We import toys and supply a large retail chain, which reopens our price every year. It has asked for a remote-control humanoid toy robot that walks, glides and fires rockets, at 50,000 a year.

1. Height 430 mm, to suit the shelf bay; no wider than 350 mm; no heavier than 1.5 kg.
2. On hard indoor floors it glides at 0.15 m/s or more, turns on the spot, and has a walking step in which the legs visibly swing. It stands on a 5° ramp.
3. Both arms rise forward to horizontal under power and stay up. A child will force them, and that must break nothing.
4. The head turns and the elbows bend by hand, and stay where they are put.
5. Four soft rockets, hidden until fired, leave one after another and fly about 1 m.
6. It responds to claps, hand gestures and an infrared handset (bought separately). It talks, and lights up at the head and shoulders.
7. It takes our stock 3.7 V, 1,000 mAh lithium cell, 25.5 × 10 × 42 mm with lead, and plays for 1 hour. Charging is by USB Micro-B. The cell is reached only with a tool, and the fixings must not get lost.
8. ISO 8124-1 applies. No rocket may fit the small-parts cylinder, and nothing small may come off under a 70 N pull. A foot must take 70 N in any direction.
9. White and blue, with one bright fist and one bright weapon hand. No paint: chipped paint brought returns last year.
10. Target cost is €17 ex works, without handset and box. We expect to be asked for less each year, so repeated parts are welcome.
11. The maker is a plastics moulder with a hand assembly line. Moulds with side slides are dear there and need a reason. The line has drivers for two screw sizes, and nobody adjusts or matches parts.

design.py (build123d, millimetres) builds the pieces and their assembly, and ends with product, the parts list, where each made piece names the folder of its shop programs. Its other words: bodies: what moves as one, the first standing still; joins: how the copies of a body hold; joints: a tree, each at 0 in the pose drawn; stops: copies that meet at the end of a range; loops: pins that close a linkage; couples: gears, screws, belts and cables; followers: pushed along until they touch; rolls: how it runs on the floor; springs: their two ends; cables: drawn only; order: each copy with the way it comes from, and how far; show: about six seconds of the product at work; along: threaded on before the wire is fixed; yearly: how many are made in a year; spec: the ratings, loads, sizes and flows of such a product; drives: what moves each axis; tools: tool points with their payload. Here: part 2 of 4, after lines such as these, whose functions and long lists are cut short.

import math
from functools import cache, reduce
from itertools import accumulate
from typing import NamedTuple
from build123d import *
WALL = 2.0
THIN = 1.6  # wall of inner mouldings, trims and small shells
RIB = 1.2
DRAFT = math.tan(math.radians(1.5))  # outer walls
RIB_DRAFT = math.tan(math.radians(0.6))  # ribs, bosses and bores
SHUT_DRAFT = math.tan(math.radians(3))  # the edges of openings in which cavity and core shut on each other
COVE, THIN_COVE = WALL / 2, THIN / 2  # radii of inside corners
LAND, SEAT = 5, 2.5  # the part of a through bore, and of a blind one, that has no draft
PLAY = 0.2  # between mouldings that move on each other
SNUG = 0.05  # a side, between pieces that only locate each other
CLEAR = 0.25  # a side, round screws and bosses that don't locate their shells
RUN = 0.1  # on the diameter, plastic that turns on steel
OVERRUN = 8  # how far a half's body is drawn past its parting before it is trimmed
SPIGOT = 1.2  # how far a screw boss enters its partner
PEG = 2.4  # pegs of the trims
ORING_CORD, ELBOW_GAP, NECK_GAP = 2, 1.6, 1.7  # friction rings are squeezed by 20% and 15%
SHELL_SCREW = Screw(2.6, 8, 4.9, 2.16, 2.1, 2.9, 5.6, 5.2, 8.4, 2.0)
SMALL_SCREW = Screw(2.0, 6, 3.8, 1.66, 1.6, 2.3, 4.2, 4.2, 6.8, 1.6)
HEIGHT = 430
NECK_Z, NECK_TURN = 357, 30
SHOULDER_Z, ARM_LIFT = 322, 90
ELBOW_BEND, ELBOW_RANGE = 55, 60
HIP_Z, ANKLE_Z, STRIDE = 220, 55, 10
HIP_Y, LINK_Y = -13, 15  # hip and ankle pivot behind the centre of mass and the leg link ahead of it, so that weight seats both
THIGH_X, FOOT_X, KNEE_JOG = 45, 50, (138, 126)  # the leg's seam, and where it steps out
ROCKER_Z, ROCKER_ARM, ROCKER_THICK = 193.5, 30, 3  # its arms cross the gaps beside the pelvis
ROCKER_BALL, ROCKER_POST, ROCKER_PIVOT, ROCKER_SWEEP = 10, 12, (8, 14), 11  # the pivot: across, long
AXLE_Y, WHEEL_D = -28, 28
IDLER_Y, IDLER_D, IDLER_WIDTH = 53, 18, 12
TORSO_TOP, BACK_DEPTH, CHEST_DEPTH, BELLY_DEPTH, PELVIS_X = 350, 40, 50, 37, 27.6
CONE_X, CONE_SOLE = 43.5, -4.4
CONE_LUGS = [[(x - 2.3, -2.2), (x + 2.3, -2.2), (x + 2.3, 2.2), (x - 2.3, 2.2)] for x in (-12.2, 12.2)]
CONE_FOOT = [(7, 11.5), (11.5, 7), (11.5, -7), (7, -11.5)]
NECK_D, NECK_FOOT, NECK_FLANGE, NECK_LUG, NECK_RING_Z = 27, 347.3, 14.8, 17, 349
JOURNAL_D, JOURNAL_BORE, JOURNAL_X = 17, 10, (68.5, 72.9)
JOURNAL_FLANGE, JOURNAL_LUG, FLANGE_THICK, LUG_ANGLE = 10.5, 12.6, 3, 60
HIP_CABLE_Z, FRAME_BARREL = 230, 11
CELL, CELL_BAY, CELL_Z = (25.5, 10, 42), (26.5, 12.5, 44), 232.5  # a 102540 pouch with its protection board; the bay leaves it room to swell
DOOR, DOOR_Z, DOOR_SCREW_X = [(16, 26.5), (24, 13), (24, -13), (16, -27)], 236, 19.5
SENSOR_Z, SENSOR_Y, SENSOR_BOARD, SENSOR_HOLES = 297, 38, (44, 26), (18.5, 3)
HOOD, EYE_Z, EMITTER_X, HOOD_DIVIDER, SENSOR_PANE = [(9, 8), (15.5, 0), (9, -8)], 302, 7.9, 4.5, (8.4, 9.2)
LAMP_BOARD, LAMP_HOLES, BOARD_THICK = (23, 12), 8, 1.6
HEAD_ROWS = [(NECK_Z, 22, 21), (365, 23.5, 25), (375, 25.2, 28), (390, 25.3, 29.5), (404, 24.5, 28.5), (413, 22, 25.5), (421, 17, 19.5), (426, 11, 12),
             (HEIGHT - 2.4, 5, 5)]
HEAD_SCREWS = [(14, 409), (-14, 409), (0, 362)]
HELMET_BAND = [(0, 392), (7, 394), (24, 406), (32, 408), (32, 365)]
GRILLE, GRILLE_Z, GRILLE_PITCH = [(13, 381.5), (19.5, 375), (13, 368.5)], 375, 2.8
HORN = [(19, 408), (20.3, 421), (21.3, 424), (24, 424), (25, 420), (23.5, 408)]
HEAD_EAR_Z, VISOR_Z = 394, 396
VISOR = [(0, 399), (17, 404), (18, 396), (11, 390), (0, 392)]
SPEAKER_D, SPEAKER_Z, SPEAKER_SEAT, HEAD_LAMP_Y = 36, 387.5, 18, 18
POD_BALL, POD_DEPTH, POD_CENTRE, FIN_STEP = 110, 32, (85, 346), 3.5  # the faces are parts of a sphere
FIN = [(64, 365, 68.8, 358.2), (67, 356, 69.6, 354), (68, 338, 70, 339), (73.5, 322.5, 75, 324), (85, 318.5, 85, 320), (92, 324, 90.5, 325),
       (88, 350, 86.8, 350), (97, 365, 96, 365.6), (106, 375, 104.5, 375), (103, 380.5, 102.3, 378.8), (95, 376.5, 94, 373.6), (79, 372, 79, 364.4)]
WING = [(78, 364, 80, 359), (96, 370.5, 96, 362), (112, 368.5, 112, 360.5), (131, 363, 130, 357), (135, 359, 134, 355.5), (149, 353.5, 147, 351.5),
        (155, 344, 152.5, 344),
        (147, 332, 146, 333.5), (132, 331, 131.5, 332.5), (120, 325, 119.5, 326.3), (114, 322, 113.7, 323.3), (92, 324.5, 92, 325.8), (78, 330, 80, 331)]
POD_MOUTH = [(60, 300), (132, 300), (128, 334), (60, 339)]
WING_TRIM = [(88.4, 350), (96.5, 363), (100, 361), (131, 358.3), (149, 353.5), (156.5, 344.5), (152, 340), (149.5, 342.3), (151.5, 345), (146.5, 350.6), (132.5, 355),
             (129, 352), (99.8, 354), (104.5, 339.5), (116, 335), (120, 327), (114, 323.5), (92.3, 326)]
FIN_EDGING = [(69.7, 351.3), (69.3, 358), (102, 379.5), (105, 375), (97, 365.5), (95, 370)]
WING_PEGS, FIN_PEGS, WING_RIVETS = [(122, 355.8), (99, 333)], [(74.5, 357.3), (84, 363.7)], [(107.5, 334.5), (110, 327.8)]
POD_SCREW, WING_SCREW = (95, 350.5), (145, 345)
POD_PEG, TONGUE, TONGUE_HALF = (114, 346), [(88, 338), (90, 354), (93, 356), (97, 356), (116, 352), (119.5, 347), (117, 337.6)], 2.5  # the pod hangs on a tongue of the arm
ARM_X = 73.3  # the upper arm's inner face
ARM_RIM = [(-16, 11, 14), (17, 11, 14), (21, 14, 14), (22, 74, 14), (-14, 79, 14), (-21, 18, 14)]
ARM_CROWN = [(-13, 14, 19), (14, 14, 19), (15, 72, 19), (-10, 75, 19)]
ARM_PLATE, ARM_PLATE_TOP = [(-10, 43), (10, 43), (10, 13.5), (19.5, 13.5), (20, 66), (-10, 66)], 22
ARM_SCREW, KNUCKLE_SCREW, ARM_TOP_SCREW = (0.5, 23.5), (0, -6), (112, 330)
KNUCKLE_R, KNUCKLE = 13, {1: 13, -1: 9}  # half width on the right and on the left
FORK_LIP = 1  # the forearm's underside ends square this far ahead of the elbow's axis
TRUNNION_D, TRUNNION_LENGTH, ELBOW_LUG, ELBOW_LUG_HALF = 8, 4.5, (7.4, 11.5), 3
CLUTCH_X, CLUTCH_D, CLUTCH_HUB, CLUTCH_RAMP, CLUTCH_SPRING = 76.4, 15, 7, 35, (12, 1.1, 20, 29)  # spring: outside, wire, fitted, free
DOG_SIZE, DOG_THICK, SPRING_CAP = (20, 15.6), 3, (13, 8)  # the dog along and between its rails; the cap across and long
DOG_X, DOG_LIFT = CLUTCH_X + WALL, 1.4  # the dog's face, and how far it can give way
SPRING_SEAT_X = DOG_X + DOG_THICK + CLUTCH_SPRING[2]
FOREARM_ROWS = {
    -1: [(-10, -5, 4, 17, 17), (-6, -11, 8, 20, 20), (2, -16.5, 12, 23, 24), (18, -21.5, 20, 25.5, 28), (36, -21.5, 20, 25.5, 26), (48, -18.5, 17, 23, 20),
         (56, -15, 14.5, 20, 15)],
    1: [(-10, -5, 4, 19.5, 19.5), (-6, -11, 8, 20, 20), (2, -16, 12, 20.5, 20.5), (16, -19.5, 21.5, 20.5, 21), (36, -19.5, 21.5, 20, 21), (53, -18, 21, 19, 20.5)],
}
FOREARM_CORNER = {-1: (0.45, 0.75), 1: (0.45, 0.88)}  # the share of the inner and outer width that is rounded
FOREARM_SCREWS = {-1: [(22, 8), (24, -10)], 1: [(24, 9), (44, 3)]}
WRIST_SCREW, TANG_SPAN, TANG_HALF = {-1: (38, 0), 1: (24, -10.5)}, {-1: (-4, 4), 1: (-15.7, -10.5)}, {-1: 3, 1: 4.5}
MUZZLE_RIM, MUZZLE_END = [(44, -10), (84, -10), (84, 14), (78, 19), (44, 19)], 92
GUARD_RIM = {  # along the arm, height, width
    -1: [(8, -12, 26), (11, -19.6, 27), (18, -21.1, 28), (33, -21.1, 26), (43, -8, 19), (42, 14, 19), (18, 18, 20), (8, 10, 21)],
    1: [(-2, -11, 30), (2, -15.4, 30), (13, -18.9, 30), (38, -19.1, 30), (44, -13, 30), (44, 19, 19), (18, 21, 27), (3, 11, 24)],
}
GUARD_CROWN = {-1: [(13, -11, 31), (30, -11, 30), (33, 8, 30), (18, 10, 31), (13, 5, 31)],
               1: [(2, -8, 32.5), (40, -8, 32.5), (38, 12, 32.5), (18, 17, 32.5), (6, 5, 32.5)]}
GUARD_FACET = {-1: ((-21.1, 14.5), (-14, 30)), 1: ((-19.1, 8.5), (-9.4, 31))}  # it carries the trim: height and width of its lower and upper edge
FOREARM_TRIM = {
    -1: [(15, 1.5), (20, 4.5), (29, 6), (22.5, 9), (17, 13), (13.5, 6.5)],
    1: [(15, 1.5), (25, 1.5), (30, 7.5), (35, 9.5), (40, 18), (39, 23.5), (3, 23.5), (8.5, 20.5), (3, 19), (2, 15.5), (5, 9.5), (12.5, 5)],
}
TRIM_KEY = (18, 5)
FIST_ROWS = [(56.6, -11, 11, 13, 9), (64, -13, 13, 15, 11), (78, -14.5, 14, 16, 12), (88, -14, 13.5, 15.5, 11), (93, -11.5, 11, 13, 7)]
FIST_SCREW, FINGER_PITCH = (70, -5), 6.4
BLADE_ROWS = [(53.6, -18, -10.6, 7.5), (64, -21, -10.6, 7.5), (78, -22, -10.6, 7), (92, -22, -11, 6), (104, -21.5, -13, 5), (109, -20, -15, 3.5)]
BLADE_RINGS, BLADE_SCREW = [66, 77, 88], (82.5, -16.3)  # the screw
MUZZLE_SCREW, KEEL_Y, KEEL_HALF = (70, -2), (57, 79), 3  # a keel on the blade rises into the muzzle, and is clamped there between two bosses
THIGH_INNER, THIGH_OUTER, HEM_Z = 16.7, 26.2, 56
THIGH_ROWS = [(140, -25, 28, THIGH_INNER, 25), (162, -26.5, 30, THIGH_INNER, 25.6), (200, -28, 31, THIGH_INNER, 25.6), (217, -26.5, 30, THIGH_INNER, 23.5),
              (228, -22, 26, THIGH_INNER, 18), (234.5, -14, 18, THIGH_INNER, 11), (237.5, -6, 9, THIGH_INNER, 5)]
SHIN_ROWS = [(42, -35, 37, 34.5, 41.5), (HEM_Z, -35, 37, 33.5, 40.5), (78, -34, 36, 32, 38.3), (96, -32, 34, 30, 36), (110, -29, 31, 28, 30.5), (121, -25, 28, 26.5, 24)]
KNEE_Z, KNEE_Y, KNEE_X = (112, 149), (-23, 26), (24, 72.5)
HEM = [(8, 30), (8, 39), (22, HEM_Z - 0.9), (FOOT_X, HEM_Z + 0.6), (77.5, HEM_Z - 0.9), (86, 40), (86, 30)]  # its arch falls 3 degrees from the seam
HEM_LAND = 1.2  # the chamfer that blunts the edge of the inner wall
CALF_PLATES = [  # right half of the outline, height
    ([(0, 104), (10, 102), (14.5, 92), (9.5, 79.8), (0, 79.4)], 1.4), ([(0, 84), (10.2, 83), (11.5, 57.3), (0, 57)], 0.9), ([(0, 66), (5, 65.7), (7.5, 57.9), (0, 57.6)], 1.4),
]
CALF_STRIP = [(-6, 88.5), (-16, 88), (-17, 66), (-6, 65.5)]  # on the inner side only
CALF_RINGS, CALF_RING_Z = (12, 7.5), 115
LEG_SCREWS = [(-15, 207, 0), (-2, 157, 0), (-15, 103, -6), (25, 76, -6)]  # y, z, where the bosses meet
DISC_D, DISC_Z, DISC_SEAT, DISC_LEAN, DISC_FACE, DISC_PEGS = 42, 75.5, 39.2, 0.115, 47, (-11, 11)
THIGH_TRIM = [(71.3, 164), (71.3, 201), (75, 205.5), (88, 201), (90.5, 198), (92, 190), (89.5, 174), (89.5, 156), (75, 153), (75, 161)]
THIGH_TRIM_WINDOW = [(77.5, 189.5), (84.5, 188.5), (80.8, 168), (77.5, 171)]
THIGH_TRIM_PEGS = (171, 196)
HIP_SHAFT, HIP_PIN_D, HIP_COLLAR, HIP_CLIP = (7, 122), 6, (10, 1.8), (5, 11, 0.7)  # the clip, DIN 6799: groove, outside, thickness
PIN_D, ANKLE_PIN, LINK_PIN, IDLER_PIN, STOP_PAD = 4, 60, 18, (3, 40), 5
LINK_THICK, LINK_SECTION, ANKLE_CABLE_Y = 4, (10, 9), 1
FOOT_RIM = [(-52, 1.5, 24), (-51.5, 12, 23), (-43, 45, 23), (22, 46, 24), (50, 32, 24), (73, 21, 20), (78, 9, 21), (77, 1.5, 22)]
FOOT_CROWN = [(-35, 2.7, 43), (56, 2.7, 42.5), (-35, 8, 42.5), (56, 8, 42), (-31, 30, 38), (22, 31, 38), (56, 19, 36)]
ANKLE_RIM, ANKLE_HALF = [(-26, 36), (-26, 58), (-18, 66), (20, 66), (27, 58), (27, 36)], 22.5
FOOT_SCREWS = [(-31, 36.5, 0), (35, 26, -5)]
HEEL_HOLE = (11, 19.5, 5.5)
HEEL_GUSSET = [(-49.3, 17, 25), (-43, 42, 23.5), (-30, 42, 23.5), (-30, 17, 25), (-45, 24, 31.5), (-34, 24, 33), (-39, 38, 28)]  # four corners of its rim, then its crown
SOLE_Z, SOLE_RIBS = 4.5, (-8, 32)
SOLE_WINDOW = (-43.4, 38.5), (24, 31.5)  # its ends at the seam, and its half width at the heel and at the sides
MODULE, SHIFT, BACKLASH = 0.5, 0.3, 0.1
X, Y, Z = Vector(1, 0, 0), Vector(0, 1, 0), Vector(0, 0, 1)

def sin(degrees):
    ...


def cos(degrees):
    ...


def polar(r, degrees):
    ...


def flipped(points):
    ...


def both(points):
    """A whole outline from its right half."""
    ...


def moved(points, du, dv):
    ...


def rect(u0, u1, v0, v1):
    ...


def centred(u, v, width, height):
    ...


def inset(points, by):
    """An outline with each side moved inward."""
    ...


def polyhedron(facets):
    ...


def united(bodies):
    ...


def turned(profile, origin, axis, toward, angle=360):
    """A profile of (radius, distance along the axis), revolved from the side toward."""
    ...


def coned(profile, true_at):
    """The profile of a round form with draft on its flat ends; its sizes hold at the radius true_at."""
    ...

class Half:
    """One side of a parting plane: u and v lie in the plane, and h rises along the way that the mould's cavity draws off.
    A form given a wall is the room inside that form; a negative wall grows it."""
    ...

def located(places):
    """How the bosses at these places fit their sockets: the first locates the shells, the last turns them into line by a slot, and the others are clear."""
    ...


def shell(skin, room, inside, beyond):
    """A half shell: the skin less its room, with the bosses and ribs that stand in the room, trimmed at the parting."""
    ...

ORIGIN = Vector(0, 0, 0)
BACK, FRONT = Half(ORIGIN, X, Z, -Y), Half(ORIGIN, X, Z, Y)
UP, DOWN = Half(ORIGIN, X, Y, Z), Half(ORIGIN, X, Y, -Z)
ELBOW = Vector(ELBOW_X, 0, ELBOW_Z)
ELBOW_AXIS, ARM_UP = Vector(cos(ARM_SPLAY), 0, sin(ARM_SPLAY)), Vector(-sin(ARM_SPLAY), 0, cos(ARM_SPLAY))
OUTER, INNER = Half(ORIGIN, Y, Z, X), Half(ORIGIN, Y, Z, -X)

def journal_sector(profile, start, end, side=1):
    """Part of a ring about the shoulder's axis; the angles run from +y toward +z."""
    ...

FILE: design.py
def make_battery_door():
    """Ribbed belly plate over the cell, located by three lips in the mouth of the bay; its inner face is y = 0"""
    x, low = CELL_BAY[0] / 2 + 0.15, CELL_Z - CELL_BAY[2] / 2 - 0.15 - DOOR_Z
    with BuildPart() as part:
        add(FRONT.plinth(both(DOOR), WALL, 0.8, base=0))
        add([FRONT.relief(both([(13 - k, 22 - 11 * k), (12.5 - k, 13 - 11 * k)]), WALL, 1.2) for k in range(4)])
        add([FRONT.pad(lip, 0, -1.2, 0.2) for lip in (rect(x - RIB, x, -20, 15), rect(-x, RIB - x, -20, 15), rect(-8, 8, low, low + RIB))])
        add([FRONT.hole(x, 0, SHELL_SCREW.clearance, -1, 3) for x in (-DOOR_SCREW_X, DOOR_SCREW_X)], mode=Mode.SUBTRACT)
    return part.part


HOOD_FACE, PANE_THICK = 3, 1.2
GATE_POCKET = (3, 0.7)  # in the hood, for the vestige of the pane's gate


def hood_openings():
    return [FRONT.rib(inset(centred(0, 0, *SENSOR_PANE), 0.7), 0.5, HOOD_FACE + 1), *(FRONT.post(x, 0, 3.6, 0.5, HOOD_FACE + 1) for x in (-EMITTER_X, EMITTER_X))]


def make_sensor_hood():
    """A black bezel whose skirt reaches down to the sensor board: each emitter and the receiver look out of a well of their own. y = 0 is the chest's face"""
    outline, floor = both(HOOD), SENSOR_Y + BOARD_THICK + SNUG - CHEST_DEPTH
    with BuildPart() as part:
        add(FRONT.tiers((outline, 0), (inset(outline, 0.05), 1), (inset(outline, 2), HOOD_FACE)))
        add(FRONT.pad(inset(outline, 1.85), 0, floor, RIB_DRAFT))
        wells = FRONT.pad(inset(outline, 3), floor, HOOD_FACE - 2, RIB_DRAFT)
        add(wells.cut(*(FRONT.rib(centred(way * (HOOD_DIVIDER + 0.5), 0, 1, 20), floor, HOOD_FACE) for way in (1, -1))), mode=Mode.SUBTRACT)
        add([*hood_openings(), FRONT.rib(inset(centred(0, 0, *SENSOR_PANE), -SNUG), HOOD_FACE - PANE_THICK, HOOD_FACE + 1)], mode=Mode.SUBTRACT)
        add(FRONT.rib(centred(0, SENSOR_PANE[1] / 2, GATE_POCKET[0], 2 * GATE_POCKET[1]), HOOD_FACE - PANE_THICK, HOOD_FACE + 1), mode=Mode.SUBTRACT)
    return part.part


def make_sensor_window():
    """A tinted pane over the receiver alone"""
    with BuildPart() as part:
        add(FRONT.pad(centred(0, 0, *SENSOR_PANE), 0, PANE_THICK))
    return part.part


def make_cone():
    """Lamp cover. The torso's top wall slides in between its side lugs and its two toes; z = 0 is the top of the torso."""
    foot = CONE_SOLE
    with BuildPart() as part:
        add(UP.pad(both(CONE_FOOT), foot, 11.5, RIB_DRAFT))
        add([UP.plinth(lug, 12, 1, base=0.15) for lug in CONE_LUGS])
        add([UP.pad(centred(0, y, 10, 4), foot, -WALL - 0.55) for y in (-12, 12)])
        # dome, fins and flutes
        with BuildSketch(Plane.XZ):
            with BuildLine():
                Polyline((0, 33.2), (0, 11), (9.2, 11), (6.6, 29))
                TangentArc((0, 33.2), (6.6, 29), tangent=(1, 0))
            make_face()
        revolve(axis=Axis.Z)
        for way in (list, flipped):
            add(fin(way([(6.5, 11), (12.6, 11), (8.4, 35), (7.2, 35.4), (5.6, 34.6), (5.4, 29)])))
        for angle in (65, 115, 245, 295):
            add(fin([(7.5, 11), (10.2, 11), (7.4, 27.5), (6, 28.5)], 1.8).rotate(Axis.Z, angle))
        # hollow, with two bosses for the lamp board
        room = UP.pad(inset(both(CONE_FOOT), THIN), foot, 11.5 - THIN, RIB_DRAFT).fuse(turned([(0, 9), (7.8, 9), (5.1, 28.4), (3.2, 30.7), (0, 31.6)], ORIGIN, Z, Y))
        add(room.cut(*(UP.slot((0, y), (0, 1.3 * y), 4.2, foot, 40, -RIB_DRAFT) for y in (-LAMP_HOLES, LAMP_HOLES))).solids().sort_by(SortBy.VOLUME)[-1],
            mode=Mode.SUBTRACT)
        add([UP.socket(0, y, SMALL_SCREW.pilot, foot, foot + 4.5, 9.5) for y in (-LAMP_HOLES, LAMP_HOLES)], mode=Mode.SUBTRACT)
    return part.part


def fin(outline, thick=3.0):
    """An upright fin with this outline in x and z, thinning upward."""
    front, rear = ([Vector(x, way * (thick / 2 - RIB_DRAFT * (z - outline[0][1])), z) for x, z in outline] for way in (1, -1))
    return polyhedron([front, rear, *([front[k - 1], front[k], rear[k], rear[k - 1]] for k in range(len(outline)))])


# ================================================================ head
@cache
def skull(half, wall=0.0):
    return half.limb([(z, -w, w, h, 0.75 * h, 0.8 * w) for z, w, h in HEAD_ROWS], wall)


def head_ears(half, wall=0.0):
    return [half.barrel(0, HEAD_EAR_Z, X * side, [(0, 18), (11.5 - wall, 18), (11.5 - wall, 27.2 - wall), (9.3 - wall, 28.2 - wall), (8.3 - wall, 30.6 - wall),
                                                  (6.5 - wall, 31.5 - wall), (0, 31.7 - wall)]) for side in (1, -1)]


def crest(half, low, wall=0.0):
    return skull(half, wall - 2.4) & half.pad(rect(-5.8 + wall, 5.8 - wall, low + wall, HEIGHT + 5), -4, 40, RIB_DRAFT)


@cache
def head_body(half, wall=0.0):
    dome = half.coved(skull(half, wall), COVE, Axis.Z, 0) if wall else skull(half)
    return dome.fuse(crest(half, 393 if half is BACK else 407, wall), *head_ears(half, wall))


def neck(half):
    """The spigot that turns in the collar: a groove for the friction ring, a flange, and a lug that ends its turn."""
    r, root, low = NECK_D / 2, NECK_D / 2 + PLAY - NECK_GAP, NECK_FOOT - WALL
    tube = half.barrel(0, 0, Z, [(0, low), (NECK_FLANGE, low), (NECK_FLANGE, NECK_FOOT), (r, NECK_FOOT), (r, NECK_RING_Z - 1.25), (root, NECK_RING_Z - 1.25),
                                 (root, NECK_RING_Z + 1.25), (r, NECK_RING_Z + 1.25), (r, NECK_Z + 1), (0, NECK_Z + 1)], r)
    return tube.fuse(turned(coned(rect(14, NECK_LUG, low + 0.1, NECK_FOOT - 0.1), r), ORIGIN, Z, Vector(*polar(1, NECK_TURN - 90)), 180 - 2 * NECK_TURN))


def neck_bore():
    return BACK.rod(0, 0, Z, 20.6, NECK_FOOT - 3, NECK_Z + 3)


def horns(half):
    return [half.plinth(way(HORN), 7.5, 0.5, base=-2) for way in (list, flipped)]


def grille_slots():
    return [BACK.rib(centred(k * GRILLE_PITCH, GRILLE_Z, 1.7, 7.5), 22, 34) for k in (-3, -1, 1, 3)]


def speaker_well():
    return BACK.post(0, SPEAKER_Z, SPEAKER_D - 1.4, SPEAKER_SEAT - 3, 61, 2 * DRAFT)


def eyes():
    return [FRONT.rib(way([(3, 393.5), (9.5, 392.5), (12, 395), (12, 400), (3, 398)]), 22, 34) for way in (list, flipped)]


def make_head_back():
    room = head_body(BACK, WALL)
    skin = head_body(BACK).fuse(neck(BACK), *horns(BACK), skull(BACK, -1.5) & BACK.pad(both(HELMET_BAND), -3, 40)).fuse(
        skull(BACK, -2.4) & BACK.pad(both(GRILLE), 10, 40), skull(BACK, -0.7) & BACK.pad(rect(-8.4, 8.4, 391, 424), 5, 40, RIB_DRAFT)).fuse(
        skull(BACK, -3) & BACK.pad(centred(0, GRILLE_Z, 25, 11.6), 10, 40))
    seat = BACK.post(0, SPEAKER_Z, SPEAKER_D + 2.8, SPEAKER_SEAT - 2, 60, -2 * DRAFT)
    with BuildPart() as part:
        add(shell(skin, room, [seat - speaker_well(), *(BACK.head_boss(x, z) for x, z in HEAD_SCREWS)], BACK.beyond()))
        add([neck_bore() - BACK.post(*HEAD_SCREWS[2], SHELL_SCREW.head_boss - 0.2, -1, 20), BACK.hole(0, SPEAKER_Z, SPEAKER_D + 0.2, 10, SPEAKER_SEAT)],
            mode=Mode.SUBTRACT)
        add([BACK.head_holes(*at, **fit) for at, fit in zip(HEAD_SCREWS, located(HEAD_SCREWS))], mode=Mode.SUBTRACT)
        # grille: four slots for the sound, and three blind ones between them
        add(grille_slots(), mode=Mode.SUBTRACT)
        add([BACK.rib(centred(k * GRILLE_PITCH, GRILLE_Z, 1.2, 7.5), 29.4, 40) for k in (-2, 0, 2)], mode=Mode.SUBTRACT)
    return part.part


def make_head_front():
    """The face, with cheek guards, a mouth plate and two eye windows behind the visor"""
    room = head_body(FRONT, WALL)
    skin = head_body(FRONT).fuse(
        neck(FRONT), *horns(FRONT),
        *(skull(FRONT, -1.5) & FRONT.pad(way([(13, 365), (19.5, 388), (21.5, 405), (32, 408), (32, 365)]), -3, 40) for way in (list, flipped)),
        *(skull(FRONT, -1.8) & FRONT.pad(both([(width, z), (width - 1.5, z - 4.5)]), 10, 40) for width, z in ((12, 386), (10.3, 380), (8.6, 374))))
    lamp = [(0, VISOR_Z + dz) for dz in (-LAMP_HOLES, LAMP_HOLES)]
    inside = [*(FRONT.boss(x, z) for x, z in HEAD_SCREWS), FRONT.tie(*HEAD_SCREWS[2], 0, -2.2, 3.8), *(FRONT.boss(x, z, HEAD_LAMP_Y, SMALL_SCREW) for x, z in lamp)]
    with BuildPart() as part:
        add(shell(skin, room + neck_bore(), inside, FRONT.beyond()))
        add([*(FRONT.pilot(room, x, z) for x, z in HEAD_SCREWS), *(FRONT.pilot(room, x, z, HEAD_LAMP_Y, SMALL_SCREW) for x, z in lamp)], mode=Mode.SUBTRACT)
        add(eyes(), mode=Mode.SUBTRACT)
        add([FRONT.hole(x, VISOR_Z + 3, PEG + 2 * SNUG, 15, 40) for x in (-15, 15)], mode=Mode.SUBTRACT)
    return part.part


def trim(half, body, outline, pegs, thick=THIN):
    """A raised panel that lies on a curved body, with locating pegs that pass through its wall."""
    with BuildPart() as part:
        add(half.pad(inset(outline, -0.3), 2, 45, RIB_DRAFT))
        add(body(-thick), mode=Mode.INTERSECT)
        add(body(0), mode=Mode.SUBTRACT)
        for u, v in pegs:
            face = half.depth(body(0), u, v)
            add(half.hole(u, v, PEG, face - 3, face + thick / 2) & body(-thick / 2))
    return part.part


def make_visor():
    return trim(FRONT, lambda wall: skull(FRONT, wall), both(VISOR), [(-15, VISOR_Z + 3), (15, VISOR_Z + 3)])


# ================================================================ shoulder pods (the right one; the left is its mirror image)
def pod_face(half, wall=0.0, step=0.0):
    """The sphere that the pod's face is part of."""
    return Solid.make_sphere(POD_BALL + step - wall, Plane(half.at(*POD_CENTRE, POD_DEPTH - POD_BALL), x_dir=-half.pull, z_dir=Z))


@cache
def pod_body(half, wall=0.0):
    bodies = [half.roll(WING, POD_DEPTH + 1, wall) & pod_face(half, wall), half.roll(FIN, POD_DEPTH + FIN_STEP + 0.5, wall) & pod_face(half, wall, FIN_STEP)]
    return united([body.fillet(THIN_COVE, [edge for edge in body.edges() if half.height(edge.center()) > 0]) if wall else body for body in bodies])


def pod_mouth(half):
    """Where the upper arm enters."""
    return half.pad(POD_MOUTH, -6, 40, SHUT_DRAFT) & pod_face(half, WALL + 0.3)


def pod_peg_holes(half):
    return [half.hole(x, z, PEG + 2 * SNUG, 20, 45) for x, z in WING_PEGS + FIN_PEGS]


def meet_past(tongue):
    """Where two bosses meet that have a tongue of this half thickness between them."""
    return tongue + 0.1 + SPIGOT


POD_MEET = meet_past(TONGUE_HALF)


@cache
def make_right_pod_back():
    room = pod_body(BACK, WALL)
    inside = [BACK.head_boss(*POD_SCREW, POD_MEET), BACK.head_boss(*POD_PEG, POD_MEET), BACK.head_boss(*WING_SCREW)]
    with BuildPart() as part:
        add(shell(pod_body(BACK).fuse(pod_face(BACK, -0.7) & BACK.pad([(133.5, 353.6), (145.6, 349.6), (150, 345), (147.5, 339.5), (136, 344), (131, 350.6)], 4, 30)),
                  room, inside, BACK.beyond()))
        add([pod_mouth(BACK), *pod_peg_holes(BACK)], mode=Mode.SUBTRACT)
        add([BACK.head_holes(*POD_SCREW, POD_MEET), BACK.head_holes(*WING_SCREW, play=CLEAR, toward=POD_SCREW)], mode=Mode.SUBTRACT)
        add(BACK.socket(*POD_PEG, SHELL_SCREW.boss + 2 * CLEAR, POD_MEET - SPIGOT, POD_MEET, BACK.depth(room, *POD_PEG) - 0.2, 0.4), mode=Mode.SUBTRACT)
    return part.part


@cache
def make_right_pod_front():
    room = pod_body(FRONT, WALL)
    inside = [FRONT.boss(*POD_SCREW, -POD_MEET), FRONT.boss(*WING_SCREW), FRONT.boss(*POD_PEG, -POD_MEET),
              *(FRONT.rib(outline, TONGUE_HALF + 0.1, 60) for x, z in (POD_SCREW, POD_PEG) for outline in (centred(x, z, 11, RIB), centred(x, z + 1, RIB, 13)))]
    with BuildPart() as part:
        add(shell(pod_body(FRONT), room, inside, FRONT.beyond()))
        add([pod_mouth(FRONT), *pod_peg_holes(FRONT)], mode=Mode.SUBTRACT)
        add([FRONT.pilot(room, *POD_SCREW, -POD_MEET), FRONT.pilot(room, *WING_SCREW), FRONT.pilot(room, *POD_PEG, -POD_MEET)], mode=Mode.SUBTRACT)
    return part.part


@cache
def make_wing_trim_a():
    """Right rear, and left front."""
    with BuildPart() as part:
        add(trim(BACK, lambda wall: pod_face(BACK, wall), WING_TRIM, WING_PEGS))
        add(BACK.hole(*POD_SCREW, 6.4, 20, 45), mode=Mode.SUBTRACT)
        for x, z in WING_RIVETS:
            add(BACK.post(x, z, 4, 26, 40, 0.02) & pod_face(BACK, -THIN - 0.6) - pod_face(BACK, -THIN / 2))
        add(BACK.pad([(93.5, 345.5), (98.5, 346.5), (105.5, 325), (94, 327)], 20, 45) & pod_face(BACK, -THIN - 0.8) - pod_face(BACK, -THIN / 2))
    return part.part


@cache
def make_fin_edging_a():
    return trim(BACK, lambda wall: pod_face(BACK, wall, FIN_STEP), FIN_EDGING, FIN_PEGS)


# ================================================================ upper arms (drawn on the right)
def arm_half(half):
    return Half(ELBOW, ELBOW_AXIS, ARM_UP, half.pull)


def knuckle(arm, side, wall=0.0):
    r, width = KNUCKLE_R - wall, KNUCKLE[side] - wall
    corners = [arm.at(-20, v, h) for v, h in ((0, r), (18, r), (18, -r), (0, -r))]
    outline = Wire([*(Edge.make_line(a, b) for a, b in zip(corners, corners[1:])), Edge.make_three_point_arc(corners[-1], arm.at(-20, -r), corners[0])])
    body = Solid.extrude(Face(outline), arm.u * 40) & arm.pad(rect(-width - 0.05, width + 0.05, -20, 17 + wall / 4), -4 - wall, 20, 0.013)
    return arm.coved(body, COVE, Axis(arm.origin, arm.u), 0, -1, above=-4) if wall else body


@cache
def upper_arm_body(half, side, wall=0.0):
    arm = arm_half(half)
    return united([
        arm.block(ARM_RIM, ARM_CROWN, wall, cove=COVE),
        half.block([(ARM_X, 286, 13), (92, 288, 17), (92, 336, 13), (ARM_X, 336, 12)], [(77, 290, 17), (77, 304, 17), (90, 304, 18)], wall, cove=COVE),
        arm.block([(10, 36, 9), (25.5, 36, 8), (29.5, 48, 6), (29.5, 60, 6), (24, 68, 8), (10, 68, 9)],
                  [(12, 40, 16.5), (23, 40, 15), (24, 62, 15), (12, 64, 16.5)], wall, cove=COVE),
        arm.tub(inset(ARM_PLATE, wall + 6 * DRAFT), 6, ARM_PLATE_TOP - wall, COVE, DRAFT) if wall else arm.plinth(ARM_PLATE, ARM_PLATE_TOP, 1.5, base=8),
        knuckle(arm, side, wall),
    ])


def journal_bore():
    return BACK.rod(0, SHOULDER_Z, X, JOURNAL_BORE, 60, CLUTCH_X + 0.1)


def arm_screws(half, side):
    return [(arm_half(half), ARM_SCREW), (half, ARM_TOP_SCREW), *[(arm_half(half), KNUCKLE_SCREW)] * (side < 0)]


def upper_arm(half, side):
    arm, width = arm_half(half), KNUCKLE[side]
    room = upper_arm_body(half, side, WALL)
    flange, back = JOURNAL_X[0] - PLAY, JOURNAL_X[0] - PLAY - FLANGE_THICK
    seam = 90 if half is FRONT else 270
    fittings = [
        half.barrel(0, SHOULDER_Z, X, [(0, back), (JOURNAL_FLANGE, back), (JOURNAL_FLANGE, flange), (JOURNAL_D / 2, flange), (JOURNAL_D / 2, ARM_X + 1), (0, ARM_X + 1)],
                    JOURNAL_D / 2),
        journal_sector(coned(rect(9, JOURNAL_LUG, back + 0.1, flange - 0.1), JOURNAL_D / 2), seam - LUG_ANGLE, seam),  # the lug that ends the shoulder's travel
        half.pad(TONGUE, -1, TONGUE_HALF),
        *(arm.barrel(0, 0, arm.u * way, [(0, width - 1), (TRUNNION_D / 2, width - 1), (TRUNNION_D / 2, width + TRUNNION_LENGTH - 0.5),
                                         (TRUNNION_D / 2 - 0.5, width + TRUNNION_LENGTH), (0, width + TRUNNION_LENGTH)]) for way in (1, -1)),
        *(arm.pad(rect(way * (width - 1), way * (width + 2.2), -ELBOW_LUG[1], -ELBOW_LUG[0]), -1, ELBOW_LUG_HALF, RIB_DRAFT) for way in (1, -1)),
        *(arm.relief(rect(u - 2.2, u + 2.2, 28, 42.5), 19, 1) for u in (-5.5, 0, 5.5)),
        arm.relief([(-13.5, 14.2), (9, 14.2), (9, 17.5), (-13, 17.5)], 19, 1),
    ]
    screws = arm_screws(half, side)
    places = [(at.X, at.Z) for at in sorted((frame.at(*at) for frame, at in screws), key=Z.dot)]
    # the clutch's room: a web behind each end of the cartridge, and two rails with stops for the dog
    rail, stop, end = DOG_SIZE[1] / 2 + PLAY, DOG_X + DOG_THICK + DOG_LIFT + 0.05, SPRING_SEAT_X + THIN + PLAY
    inside = [half.rib(rect(ARM_X, CLUTCH_X - PLAY, SHOULDER_Z - 9, SHOULDER_Z + 9), 0, 60),
              half.web(rect(end, end + THIN, SHOULDER_Z - 9, SHOULDER_Z + 9), 0, ARM_PLATE_TOP - WALL),
              *(half.rib(centred(x, SHOULDER_Z + way * z, width, height), 0, 60) for way in (1, -1)
                for x, z, width, height in (((ARM_X + end + 1) / 2, rail + RIB / 2, end + 1 - ARM_X, RIB), (stop + RIB / 2, rail - 0.4, RIB, 2))),
              *((frame.head_boss if half is BACK else frame.boss)(*at) for frame, at in screws), *[arm.tie(*KNUCKLE_SCREW, 0, -4, 5)] * (side < 0 and half is BACK)]
    with BuildPart() as part:
        add(shell(upper_arm_body(half, side).fuse(*fittings), room, inside, half.beyond()))
        add(journal_bore(), mode=Mode.SUBTRACT)
        add([half.hole(x, z, SHELL_SCREW.boss + 0.3, -1, 3) for x, z in (POD_SCREW, POD_PEG)], mode=Mode.SUBTRACT)
        add([half.head_holes(*at, **fit) if half is BACK else half.pilot(room, *at) for at, fit in zip(places, located(places))], mode=Mode.SUBTRACT)
    return part.part


def make_right_arm_back():
    return upper_arm(BACK, 1)


def make_right_arm_front():
    return upper_arm(FRONT, 1)


def make_left_arm_back():
    return mirror(upper_arm(BACK, -1), Plane.YZ)


def make_left_arm_front():
    return mirror(upper_arm(FRONT, -1), Plane.YZ)


# ================================================================ forearms, fist and blade
def guard_facet(side):
    """The flat on the forearm's guard that carries the trim: u along the arm, v up the slope."""
    (z0, x0), (z1, x1) = GUARD_FACET[side]
    slope = Vector(x1 - x0, 0, z1 - z0).normalized()
    return Half((x0, 0, z0), Y, slope, Y.cross(slope))


def trim_key(half, play=0.0):
    """The wedge on a forearm trim's back, and with play its notch in the guard."""
    u, v = TRIM_KEY
    section = [(v - 0.1, 0.2), (v + 0.55, -1.2), (v + 4.1, 0.2)]
    return Half(half.origin, half.v, half.pull, half.u).pad(inset(section, -play), u - 1.5 - play, u + 1.5 + play, 0)


@cache
def forearm_body(half, side, wall=0.0):
    rise = FOREARM_CORNER[side][half is OUTER]
    rows = [(y, low, high, width, width * (rise if y > 0 else 0.3), 0.3 * (high - low)) for y, low, high, *widths in FOREARM_ROWS[side]
            for width in [widths[half is OUTER]]]
    bodies = [half.swapped().limb(rows, wall)]
    if half is OUTER:
        bodies.append(half.block(GUARD_RIM[side], GUARD_CROWN[side], wall, 1.5, guard_facet(side)))
    if side > 0:
        width = 18.5 if half is OUTER else 16
        bodies.append(half.block([(*p, width - 3) for p in MUZZLE_RIM], [(*p, width) for p in inset(MUZZLE_RIM, 3.5)], wall, 2))
    return united(bodies)


def forearm_notches(half, side):
    """The fork round the knuckle, the slot for the tang of fist or blade, the gun's bore and the slot for the blade's keel."""
    r, width = KNUCKLE_R + 0.4, KNUCKLE[side] + PLAY
    lean = 180 - ELBOW_RANGE
    sweep = [(FORK_LIP, 1 - r), (FORK_LIP, -r - 4), (-40, -r - 4), (-40, 40), tuple(a + b for a, b in zip(polar(r, lean - 90), polar(40, lean))), polar(r, lean - 90)]
    (y, _), (low, top) = WRIST_SCREW[side], TANG_SPAN[side]
    notches = [half.pad(sweep, width, -6, -SHUT_DRAFT).fuse(half.post(0, 0, 2 * r, width, -6)),
               half.pad(rect(y + 5, FOREARM_ROWS[side][-1][0] + 1, low - SNUG, top + SNUG), TANG_HALF[side] + 0.1, -6, -SHUT_DRAFT)]
    keel = half.pad(rect(KEEL_Y[0] - 0.1, KEEL_Y[1] + 0.1, MUZZLE_RIM[0][1] - 1, MUZZLE_RIM[0][1] + WALL + 0.8), KEEL_HALF + 0.1, -6, -SHUT_DRAFT)
    return notches + [half.rod(0, 5, Y, 9, 80, MUZZLE_END + 3), keel] * (side > 0)


def forearm_screws(side):
    """Each with the room that it leaves on each side of the seam."""
    return [*((at, 0) for at in FOREARM_SCREWS[side]), (WRIST_SCREW[side], TANG_HALF[side] + 0.1), *[(MUZZLE_SCREW, KEEL_HALF + 0.1)] * (side > 0)]


def forearm(half, side):
    room, width = forearm_body(half, side, WALL), KNUCKLE[side] + PLAY
    skin = forearm_body(half, side)
    if side > 0:
        skin = skin.fuse(half.barrel(0, 5, Y, [(0, 83), (8.5, 83), (8.5, 86), (7, 87), (7, MUZZLE_END - 1), (6.3, MUZZLE_END), (0, MUZZLE_END)], 6))
    seat = TRUNNION_D + 2 * ELBOW_GAP
    # the socket for the trunnion, and two ribs that the lug beside it stops on
    inside = [half.slot((0, 0), (-4, 2), seat + 3, width, 60, -RIB_DRAFT)]
    for angle, way in ((0, 1), (-ELBOW_RANGE, -1)):
        inside.append(half.rib([(r * cos(angle) - way * t * sin(angle), r * sin(angle) + way * t * cos(angle))
                                for r, t in rect(4, 12, ELBOW_LUG_HALF + 0.02, ELBOW_LUG_HALF + 3.2)], width, 60))
    if half is INNER:
        inside += [half.head_boss(*at, meet + SPIGOT) for at, meet in forearm_screws(side)]
        places, meets = zip(*forearm_screws(side))
        holes = [half.head_holes(*at, meet + SPIGOT, **fit) for at, meet, fit in zip(places, meets, located(places))]
    else:  # a rib beside a boss is the shoulder that a tang or keel lies on
        inside += [*(half.boss(*at, -meet - SPIGOT) for at, meet in forearm_screws(side)),
                   *(half.rib(centred(*at, RIB, 16), meet, 60) for at, meet in forearm_screws(side) if meet)]
        holes = [*(half.pilot(room, *at, -meet - SPIGOT) for at, meet in forearm_screws(side)), trim_key(guard_facet(side), SNUG)]
    floor = half.depth(room, 0, 0) - 0.2
    bore = TRUNNION_D / 2 + 0.15
    socket = half.turned(0, 0, [(seat / 2 + 0.5, width - 0.1), (seat / 2, width + 0.4), (seat / 2, width + 2.6), (bore, width + 2.6),
                                (bore - RIB_DRAFT * (floor - width - 2.6), floor)])
    with BuildPart() as part:
        add(shell(skin, room, inside, half.beyond()))
        add(forearm_notches(half, side), mode=Mode.SUBTRACT)
        add([socket, *holes], mode=Mode.SUBTRACT)
    return part.part


def make_right_forearm_outer():
    return forearm(OUTER, 1)


def make_right_forearm_inner():
    return forearm(INNER, 1)


def make_left_forearm_outer():
    return mirror(forearm(OUTER, -1), Plane.YZ)

def make_left_forearm_inner():
    return mirror(forearm(INNER, -1), Plane.YZ)


def forearm_trim(side):
    """A bevelled plate, drawn lying on z = 0."""
    with BuildPart() as part:
        add(UP.pad(FOREARM_TRIM[side], 0, THIN, 0.3))
        if side > 0:
            add([UP.relief(rect(13, 34, 18.5, 22), THIN, 0.8), UP.relief(rect(26, 32, 10.5, 16.5), THIN, 0.8)])
        add(trim_key(UP))
    return part.part


def make_right_forearm_trim():
    return forearm_trim(1)


def make_left_forearm_trim():
    return mirror(forearm_trim(-1), Plane.YZ)


def tang(half, side, end):
    """The tongue that hangs on the forearm's wrist boss."""
    (y, z), (low, top) = WRIST_SCREW[side], TANG_SPAN[side]
    outline = [(y - 5, low), (end, low), (end, top), (y + 4.5, top), (y + 4, z + 4.5), (y - 5, z + 4.5)]
    return half.pad(outline, -1, TANG_HALF[side], RIB_DRAFT) - half.post(y, z, SHELL_SCREW.boss + 0.3, -2, 6)


def palm(half, wall=0.0):
    return half.swapped().limb([(y, low, high, widths[half is OUTER], 4.5, 4.5) for y, low, high, *widths in FIST_ROWS], wall, count=8)


@cache
def fist_body(half, wall=0.0):
    body = half.coved(palm(half, wall), THIN_COVE, Axis.Y, 0, -1) if wall else palm(half)
    if half is OUTER:
        return body
    return body.fuse(half.block([(59, 2, 14), (80, 2, 19), (86, 5, 19), (85, 12, 18.5), (64, 11.5, 19)], [(68, 8, 24), (80, 7.5, 23)], wall, 2, cove=THIN_COVE))  # thumb


def fist(half):
    room = fist_body(half, THIN)
    fingers = [palm(half, -1.2) & half.pad(rect(77, 97, z - FINGER_PITCH / 2 + 0.6, z + FINGER_PITCH / 2 - 0.6), -3, 30, RIB_DRAFT)
               for z in ((k - 1.5) * FINGER_PITCH for k in range(4))]
    skin = fist_body(half).fuse(*fingers, tang(half, -1, FIST_ROWS[0][0] + 1))
    with BuildPart() as hollow:  # two ribs back the tang
        add(room)
        add([half.rib(inset(centred(FIST_ROWS[0][0] + 4, z, 8, RIB), 10 * RIB_DRAFT), -10, 30) for z in (-2.2, 2.2)], mode=Mode.SUBTRACT)
        fillet([edge for edge in hollow.edges(Select.NEW) if half.height(edge.center()) > -OVERRUN], THIN_COVE)
    with BuildPart() as part:
        add(shell(skin, hollow.part, [(half.head_boss if half is INNER else half.boss)(*FIST_SCREW, screw=SMALL_SCREW)], half.beyond()))
        add(half.head_holes(*FIST_SCREW, screw=SMALL_SCREW) if half is INNER else half.pilot(room, *FIST_SCREW, screw=SMALL_SCREW), mode=Mode.SUBTRACT)
    return part.part


def make_fist_outer():
    return mirror(fist(OUTER), Plane.YZ)


def make_fist_inner():
    return mirror(fist(INNER), Plane.YZ)


def blade_body(half, wall=0.0):
    return half.swapped().limb([(y, low, high, width, 0.55 * width, 0.4 * (high - low)) for y, low, high, width in BLADE_ROWS], wall, count=8)


def blade(half):
    room, low = blade_body(half, 1.4), TANG_SPAN[1][0]
    rings = [blade_body(half, -0.9) & half.pad(rect(y - 2, y + 2, -30, -11.5), -3, 15) for y in BLADE_RINGS]
    (y, z), (rear, front), back = MUZZLE_SCREW, KEEL_Y, BLADE_ROWS[1][2] - 1.2
    keel = half.pad([(rear, back), (front, back), (front, z - 3), (y + 4, z + 6), (y - 4, z + 6), (rear, z - 3)], -1, KEEL_HALF, RIB_DRAFT)
    skin = blade_body(half).fuse(*rings, tang(half, 1, BLADE_ROWS[0][0] + 1), keel - half.post(y, z, SHELL_SCREW.boss + 0.3, -2, 6))
    inside = [half.rib(rect(BLADE_ROWS[0][0], BLADE_RINGS[1], low - 0.3, low + RIB), 0, 20), half.rib(centred(y, low, RIB, 14), 0, 20)]  # they back tang and keel
    if half is INNER:
        inside += [half.head_boss(*BLADE_SCREW, screw=SMALL_SCREW), half.rib(centred(*BLADE_SCREW, 4, 14), 0, 20)]
    else:
        inside.append(half.boss(*BLADE_SCREW, screw=SMALL_SCREW))
    with BuildPart() as part:
        add(shell(skin, room, inside, half.beyond()))
        add(half.head_holes(*BLADE_SCREW, screw=SMALL_SCREW) if half is INNER else half.pilot(room, *BLADE_SCREW, screw=SMALL_SCREW), mode=Mode.SUBTRACT)
    return part.part


def make_blade_outer():
    return blade(OUTER)


def make_blade_inner():
    return blade(INNER)


# ================================================================ legs (the right one; the left is its mirror image)
def at_x(half, x):
    return Half((x, 0, 0), Y, Z, half.pull)


@cache
def thigh(half, wall=0.0):
    outer = half is OUTER
    return at_x(half, THIGH_X).limb([(z, y0, y1, h, *((0.6 * h, 0.27 * (y1 - y0)) if outer else (4.5, min(4.5, 0.3 * (y1 - y0))))) for z, y0, y1, *widths in THIGH_ROWS
                                     for h in [widths[outer]]], wall, count=16)


@cache
def shin(half, wall=0.0):
    outer = half is OUTER
    return at_x(half, FOOT_X).limb([(z, y0, y1, widths[outer], 0.5 * widths[outer] if outer else 13, 14 if outer else 12) for z, y0, y1, *widths in SHIN_ROWS], wall,
                                   open_start=True, count=8)


def disc_seat():
    """The leaning flat on the calf."""
    return Half((FOOT_X + DISC_SEAT, 0, DISC_Z), Y, Vector(-DISC_LEAN, 0, 1).normalized(), Vector(1, 0, DISC_LEAN).normalized())


@cache
def leg_body(half, wall=0.0):
    outer, frame = half is OUTER, at_x(half, (THIGH_X + FOOT_X) / 2)
    width = abs(KNEE_X[outer] - frame.origin.X)
    knee = rect(*KNEE_Y, *KNEE_Z)
    bodies = [thigh(half, wall), shin(half, wall), frame.block([(*p, width - 4) for p in knee], [(*p, width) for p in inset(knee, 4.5)], wall),
              frame.plinth([(20, 119), (20, 150), (32, 152), (37, 139), (34, 121)], 15, 3, wall),  # kneecap
              frame.post(1, 131, 19 - 2 * wall, width - 3 - wall, width + 4 - wall, 0.45)]
    if outer:
        side = at_x(half, THIGH_X)
        bodies += [side.pad(inset(rect(-10, 10, 162, 203), wall), 20 - wall, THIGH_OUTER - wall),
                   side.block([(*p, 20) for p in rect(-27.3, 30.8, 143, 161)], [(*p, 28.5) for p in rect(-16, 19, 144, 159)], wall),
                   at_x(half, FOOT_X).post(0, DISC_Z, DISC_D + 0.8 - 2 * wall, 26 - wall, 50, DRAFT) - disc_seat().pad(rect(-40, 40, -40, 40), -wall, 20, 0)]
    else:
        side = at_x(half, THIGH_X)
        bodies += [side.plinth(rect(-17, 19, 146, 176), 22.5, 1.5, wall, 12), side.plinth(rect(-14, 16, 172, 188), 25.5, 1.5, wall, 13),
                   side.block([(*p, 13) for p in rect(-27.3, 30.8, 143, 161)], [(*p, 17.3) for p in rect(-23, 26.5, 144, 160)], wall)]
    return united(bodies)


def leg_seam(half, z):
    return at_x(half, THIGH_X if z > KNEE_JOG[0] else FOOT_X)


def leg_beyond(half):
    """All on the far side of the leg's stepped seam."""
    far = -100 if half is OUTER else 200
    return BACK.pad([(THIGH_X, 300), (THIGH_X, KNEE_JOG[0]), (FOOT_X, KNEE_JOG[1]), (FOOT_X, 0), (far, 0), (far, 300)], -100, 100, 0)


def hem():
    return BACK.pad(HEM, -50, 50, 0)


def hem_flank():
    """The slope at which the hem ends the shin's inner wall."""
    foot, head = (BACK.at(*corner) for corner in HEM[1:3])
    return Plane(foot, z_dir=Y.cross(head - foot))


def hip_slot(y, z, d, swing):
    """The way of a pin or cable of the pelvis through the leg's wall, as the leg swings."""
    r, middle = math.hypot(y - HIP_Y, z - HIP_Z), math.degrees(math.atan2(z - HIP_Z, y - HIP_Y))
    with BuildSketch(Plane.YZ.offset(THIGH_X - 20), mode=Mode.PRIVATE) as outline:
        SlotArc(Edge.make_three_point_arc(*(Vector(HIP_Y, HIP_Z) + Vector(*polar(r, middle + angle)) for angle in (-swing, 0, swing))), d)
    return Solid.extrude_taper(outline.sketch.face(), X * 10, -0.6)


ROCKER_SLOT = centred(HIP_Y, ROCKER_Z - 0.2, ROCKER_BALL + RUN, ROCKER_THICK + 2.8)


def thigh_slots():
    """For the link's pin, which ends the stride; for the motor's leads; and for the rocker's ball."""
    return [hip_slot(LINK_Y, HIP_Z, HIP_PIN_D + 2 * PLAY, STRIDE - math.degrees(PLAY / (LINK_Y - HIP_Y))), hip_slot(0, HIP_CABLE_Z, 5, STRIDE),
            at_x(INNER, THIGH_X).rib(ROCKER_SLOT, 12, 18)]


def leg(half):
    outer, room, frame = half is OUTER, leg_body(half, WALL), at_x(half, FOOT_X)
    # at the rear: knee ribs, two rings, a shield and the plates under it; at the front a shin guard
    plates = [*((both(outline), height) for outline, height in CALF_PLATES), *[(CALF_STRIP, 0.5)] * (not outer)]
    reliefs = [*(shin(half, -height) & BACK.pad(moved(outline, FOOT_X, 0), 15, 45, 0) for outline, height in plates),
               shin(half, -1.4) & FRONT.pad(moved(both([(0, 117), (11, 113), (14, 92), (8, 64), (0, 60)]), FOOT_X, 0), 15, 45, 0)]
    for r, height in zip(CALF_RINGS, (1.8, 2.4)):
        reliefs.append(shin(half, -height) & BACK.hole(FOOT_X, CALF_RING_Z, 2 * r, 15, 45)
                       & BACK.pad([(30, 100), (70, 100), (70, 119), (FOOT_X, 119.6), (30, 119)], 10, 50, 0))
    reliefs += [at_x(half, 47.5).slot((KNEE_Y[0] + 0.3, z), (KNEE_Y[0] + 1.2, z), 1.8, -OVERRUN + 1, 18, RIB_DRAFT) for z in (124.5, 127.5, 130.5, 133.5, 136.5)]
    skin = leg_body(half).fuse(*reliefs)
    ankle = ANKLE_HALF + PLAY
    ankle_boss = frame.post(HIP_Y, ANKLE_Z, 2 * PIN_D, ankle, 60)
    inside, holes = [ankle_boss], [frame.socket(HIP_Y, ANKLE_Z, PIN_D + SNUG, ankle, ANKLE_PIN / 2 + 0.2, frame.depth(room, HIP_Y, ANKLE_Z) - 0.2, 0.4)]
    for (y, z, meet), fit in zip(LEG_SCREWS, located(LEG_SCREWS)):
        seam = leg_seam(half, z)
        inside.append(seam.boss(y, z, -meet - SPIGOT) if outer else seam.head_boss(y, z, meet + SPIGOT))
        holes.append(seam.pilot(room, y, z, -meet - SPIGOT) if outer else seam.head_holes(y, z, meet + SPIGOT, **fit))
    side, (shaft, length) = at_x(half, THIGH_X), HIP_SHAFT
    if outer:  # a socket for the shaft's end, and a rib that keeps the link on its pin
        end = length / 2 + 0.3 - THIGH_X
        inside += [side.post(HIP_Y, HIP_Z, shaft + 2 * WALL, end - 8, 60), side.rib(centred(LINK_Y, HIP_Z, RIB, 16), FOOT_X + LINK_THICK / 2 + 0.3 - THIGH_X, 60)]
        holes += [side.socket(HIP_Y, HIP_Z, shaft + RUN, end - 8, end, end + 0.5, 0.5),
                  *(side.hole(0, z, 4.1, 20, 30) for z in THIGH_TRIM_PEGS), *(frame.hole(y, DISC_Z, 4.1, 30, 50) for y in DISC_PEGS)]
    else:  # the shaft's bearing, and pads round the slots of the rocker and the link's pin
        pad, reach = THIGH_INNER - STOP_PAD, (LINK_Y - HIP_Y) * sin(STRIDE)
        inside += [side.post(HIP_Y, HIP_Z, shaft + 2 * WALL, THIGH_INNER - 10, 60), side.rib(inset(ROCKER_SLOT, -WALL), THIGH_INNER - 4.2, 60),
                   side.slot((LINK_Y, HIP_Z - reach), (LINK_Y, HIP_Z + reach), HIP_COLLAR[0] + 1, pad, 60, -RIB_DRAFT)]
        holes += [side.bearing(HIP_Y, HIP_Z, shaft + RUN, THIGH_INNER - 10, THIGH_INNER), *thigh_slots(),
                  BACK.pad([(24, 206), (32, 205), (38, 200), (41, 192), (41, 172), (24, 171.5)], 20.5, 40, 0) - thigh(half, 0.7)]
    with BuildPart() as part:
        add(shell(skin, room, inside, leg_beyond(half)))
        add(hem() - ankle_boss, mode=Mode.SUBTRACT)
        if not outer:
            flank = part.faces().filter_by(hem_flank()).sort_by(SortBy.AREA)[-1]
            chamfer([edge for edge in flank.edges() if skin.shell().distance_to(edge @ 0.5) < 0.01], HEM_LAND)
        add(holes, mode=Mode.SUBTRACT)
    return part.part


@cache
def make_right_leg_outer():
    return leg(OUTER)


@cache
def make_right_leg_inner():
    return leg(INNER)


def make_calf_disc():
    """A domed cap with a leaning rim; x = 0 and z = 0 are the middle of its seat."""
    r, top = DISC_D / 2, DISC_FACE - DISC_SEAT
    def dome(wall):
        return turned([(0, -6), (r - wall + 0.15, -6), (r - wall - 0.1, top - 4 - 0.4 * wall), (r - 4.5 - 0.4 * wall, top - 0.8 - wall), (r - 8, top - 0.8 - wall),
                       (r - 9, top - wall), (0, top - wall)], ORIGIN, X, Z)
    seat = disc_seat()
    with BuildPart() as part:
        add(dome(0))
        add(dome(THIN), mode=Mode.SUBTRACT)
        add(Half(ORIGIN, seat.u, seat.v, seat.pull).beyond(), mode=Mode.SUBTRACT)
        add([OUTER.post(y, 0, 3.9, -3, top - 1) for y in DISC_PEGS])
        add([OUTER.post(y, 0, 1.7, top - THIN - 0.2, -4) for y in DISC_PEGS], mode=Mode.SUBTRACT)
    return part.part


def thigh_trim_body(wall=0.0):
    body = united([
        BACK.plinth(THIGH_TRIM, 7.5, 1.2, wall),
        BACK.plinth([(71.4, 164.2), (71.4, 200.8), (75, 205.2), (77.6, 205), (77.6, 170), (82, 165), (82, 156), (75.2, 154), (75.2, 161.2)], 10.5, 1, wall, -7),
        BACK.plinth([(75, 198), (75, 217.5), (82.5, 217.5), (88.3, 198)], 5, 1, wall, -6),
        BACK.plinth([(84, 151.5), (92.6, 152.5), (92.6, 172.5), (84, 170)], 9, 1, wall, -5),
        BACK.plinth([(73.8, 145.3), (80, 145.5), (86.5, 149.5), (85, 158), (75.3, 158)], 6, 1, wall, -4),
    ])
    return body - BACK.pad(inset(THIGH_TRIM_WINDOW, -wall), -10, 15, -DRAFT / 2)


@cache
def make_thigh_trim_a():
    """Right rear, and left front."""
    with BuildPart() as part:
        add(shell(thigh_trim_body().fuse(*(BACK.rod(0, z, X, 4, THIGH_X + THIGH_OUTER - 3, THIGH_X + THIGH_OUTER + 0.8) for z in THIGH_TRIM_PEGS)), thigh_trim_body(1.4),
                  [], BACK.beyond()))
    return part.part


# ================================================================ feet (the right one, about its seam)
@cache
def foot_body(half, wall=0.0):
    guard_rim, guard_top = ([(-14, 26), (14, 26), (11, 42), (-11, 42)], 44) if half is INNER else ([(-14, 20), (14, 20), (11, 35.5), (-11, 35.5)], 42)
    return united([
        half.block(FOOT_RIM, FOOT_CROWN, wall, 2.5, cove=COVE),
        half.block([(*p, ANKLE_HALF - 3) for p in ANKLE_RIM], [(*p, ANKLE_HALF) for p in inset(ANKLE_RIM, 3.5)], wall, 2, cove=COVE),
        half.block(HEEL_GUSSET[:4], HEEL_GUSSET[4:], wall, 1.5, cove=COVE),
        half.block([(*p, guard_top - 6) for p in guard_rim], [(*p, guard_top) for p in inset(guard_rim, 4.5)], wall, 2, cove=COVE),
    ])


def foot_notches(half):
    """Openings on the seam: for the sole, the idlers, the leg link and the motor's leads."""
    (rear, front), (heel, side) = SOLE_WINDOW
    window = [(0, rear), (heel, rear + heel * SHUT_DRAFT), (side, AXLE_Y - 9), (side, front - side * SHUT_DRAFT), (0, front)]
    return [UP.pad(both(window), 0, SOLE_Z + 0.5, 0) - half.opposite().pad(rect(-99, 99, -9, 99), 6, 50, 0),
            half.pad(rect(IDLER_Y - 9.5, IDLER_Y + 9.5, 0, 5.5), -6, IDLER_WIDTH + 0.6, SHUT_DRAFT),
            half.pad(rect(LINK_Y - 7.5, LINK_Y + 8, 61, 70), -6, LINK_THICK / 2 + 0.4, 0), half.rod(ANKLE_CABLE_Y, 0, Z, 6, 61, 70)]


def heel_hole():
    x, z, d = HEEL_HOLE
    return BACK.post(-x, z, d, 48.3, 80)


def foot(half):
    room = foot_body(half, WALL)
    (y0, z0, _), (y1, z1, _) = FOOT_RIM[1:3]
    def heel(z, out):
        return y0 + (y1 - y0) * (z - z0) / (z1 - z0) - out, z
    plates = [half.pad([heel(low, out), heel(top, out), heel(top, -2.5), heel(low, -2.5)], -3, width)
              for low, top, out, width in ((12.5, 43.5, 1.4, 20), (13.2, 44, 2.6, 13))]
    plates += [half.plinth([(22, 45.2), (23, 47.6), (51, 33.5), (49.5, 31)], 14, 0.5, base=-3),
               half.plinth([(54, 29), (55, 31.4), (73, 22.8), (72, 20.4)], 11, 0.5, base=-3)]  # instep
    idler = IDLER_WIDTH + 0.4
    inside = [half.post(HIP_Y, ANKLE_Z, 2 * PIN_D, ANKLE_HALF - 6.5, 60), half.post(LINK_Y, ANKLE_Z, 2 * PIN_D - 0.6, LINK_THICK / 2 + PLAY, 60),
              half.post(IDLER_Y, IDLER_D / 2, 6, idler, 60), half.rib(rect(IDLER_Y - 1, IDLER_Y + 1, 2, IDLER_D / 2), idler + 0.5, 60)]
    for y in SOLE_RIBS:  # they hold the sole down, and enter its notches
        inside += [half.rib(rect(y - 0.7, y + 0.7, SOLE_Z + THIN + 0.1, 14), 32.5, 60), half.rib(rect(y - 0.7, y + 0.7, 2, 10), 34, 60)]
    holes = [half.bearing(HIP_Y, ANKLE_Z, PIN_D + RUN, ANKLE_HALF - 6.5, ANKLE_HALF),
             half.socket(LINK_Y, ANKLE_Z, PIN_D + SNUG, LINK_THICK / 2 + PLAY, LINK_PIN / 2 + 0.2, ANKLE_HALF - WALL - 0.2, 0.4),
             half.socket(IDLER_Y, IDLER_D / 2, IDLER_PIN[0] + 0.1, idler, IDLER_PIN[1] / 2 + 0.2,
                         half.depth(room, IDLER_Y, IDLER_D / 2) - 1, 0.2)]
    for (y, z, meet), fit in zip(FOOT_SCREWS, located(FOOT_SCREWS)):
        inside.append(half.boss(y, z, -meet - SPIGOT) if half is OUTER else half.head_boss(y, z, meet + SPIGOT))
        holes.append(half.pilot(room, y, z, -meet - SPIGOT) if half is OUTER else half.head_holes(y, z, meet + SPIGOT, **fit))
    with BuildPart() as part:
        add(shell(foot_body(half).fuse(*plates), room, inside, half.beyond()))
        add(foot_notches(half), mode=Mode.SUBTRACT)
        add(holes + [heel_hole()] * (half is INNER), mode=Mode.SUBTRACT)
    return part.part


@cache
def make_right_foot_outer():
    return foot(OUTER)


@cache
def make_right_foot_inner():
    return foot(INNER)


def make_left_pod_back():
    return mirror(make_right_pod_back(), Plane.YZ)


def make_left_pod_front():
    return mirror(make_right_pod_front(), Plane.YZ)


def make_wing_trim_b():
    """Right front, and left rear."""
    return mirror(make_wing_trim_a(), Plane.XZ)


def make_fin_edging_b():
    return mirror(make_fin_edging_a(), Plane.XZ)


def make_thigh_trim_b():
    return mirror(make_thigh_trim_a(), Plane.XZ)


def make_left_leg_outer():
    return mirror(make_right_leg_outer(), Plane.YZ)


def make_left_leg_inner():
    return mirror(make_right_leg_inner(), Plane.YZ)


def make_left_foot_outer():
    return mirror(make_right_foot_outer(), Plane.YZ)


def make_left_foot_inner():
    return mirror(make_right_foot_inner(), Plane.YZ)


# ================================================================ gears
def toothed(count, shift):
    """The outline of a 20 degree involute gear, with a tooth on +x."""
    def involute(angle):
        return math.degrees(math.tan(angle) - angle)

    def half_tooth(r):
        width = MODULE * (math.pi / 2 + 2 * shift * math.tan(pressure)) - BACKLASH / 2
        return math.degrees(width / 2 / pitch) + involute(pressure) - involute(math.acos(min(base / r, 1)))

    pressure, pitch = math.radians(20), MODULE * count / 2
    base, root, tip = pitch * math.cos(pressure), pitch - MODULE * (1.2 - shift), pitch + MODULE * (1 + shift)
    flank, edges = (base, (base + tip) / 2, tip), []
    for middle in (360 * k / count for k in range(count)):
        rising, falling = ([polar(r, middle + way * half_tooth(r)) for r in flank] for way in (-1, 1))
        foot, heel, following = polar(root, middle - half_tooth(base)), polar(root, middle + half_tooth(base)), polar(root, middle + 360 / count - half_tooth(base))
        edges += [Edge.make_line(foot, rising[0]), Edge.make_three_point_arc(*rising), Edge.make_line(rising[-1], falling[-1]),
                  Edge.make_three_point_arc(*falling[::-1]), Edge.make_line(falling[0], heel), Edge.make_line(heel, following)]
    return Face(Wire(edges))


def meshing(angle, teeth, toward, mate):
    """The turn at which a gear of mate teeth, lying in the direction toward, meshes with one that is turned by angle."""
    return toward + 180 - (180 - teeth * (toward - angle)) / mate


def hex_bore(flats, z0, z1):
    """Cored from both ends, with a lead-in at each."""
    middle, land = (z0 + z1) / 2, min(LAND, z1 - z0 - 2) / 2
    flare = flats + 2 * RIB_DRAFT * ((z1 - z0) / 2 - land)
    levels = [(flare + 0.6, z0), (flare, z0 + 0.4), (flats, middle - land), (flats, middle + land), (flare, z1 - 0.4), (flare + 0.6, z1)]
    return UP.tiers(*(([polar(size / 2 / cos(30), 60 * k) for k in range(6)], z) for size, z in levels))


def shaft_bore(d, z0, z1):
    """A bore with a lead-in at each end."""
    return turned([(0, z0), (d / 2 + 0.15, z0), (d / 2, z0 + 0.3), (d / 2, z1 - 0.3), (d / 2 + 0.15, z1), (0, z1)], ORIGIN, Z, X)


def pin_profile(d, z0, z1):
    """A length of wire with a chamfer at each end."""
    return [(0, z0), (0.4 * d, z0), (d / 2, z0 + d / 10), (d / 2, z1 - d / 10), (0.4 * d, z1), (0, z1)]


def steel_pin(profile):
    with BuildPart() as part:
        with BuildSketch(Plane.XZ):
            Polygon(*profile, align=None)
        revolve(axis=Axis.Z)
    return part.part
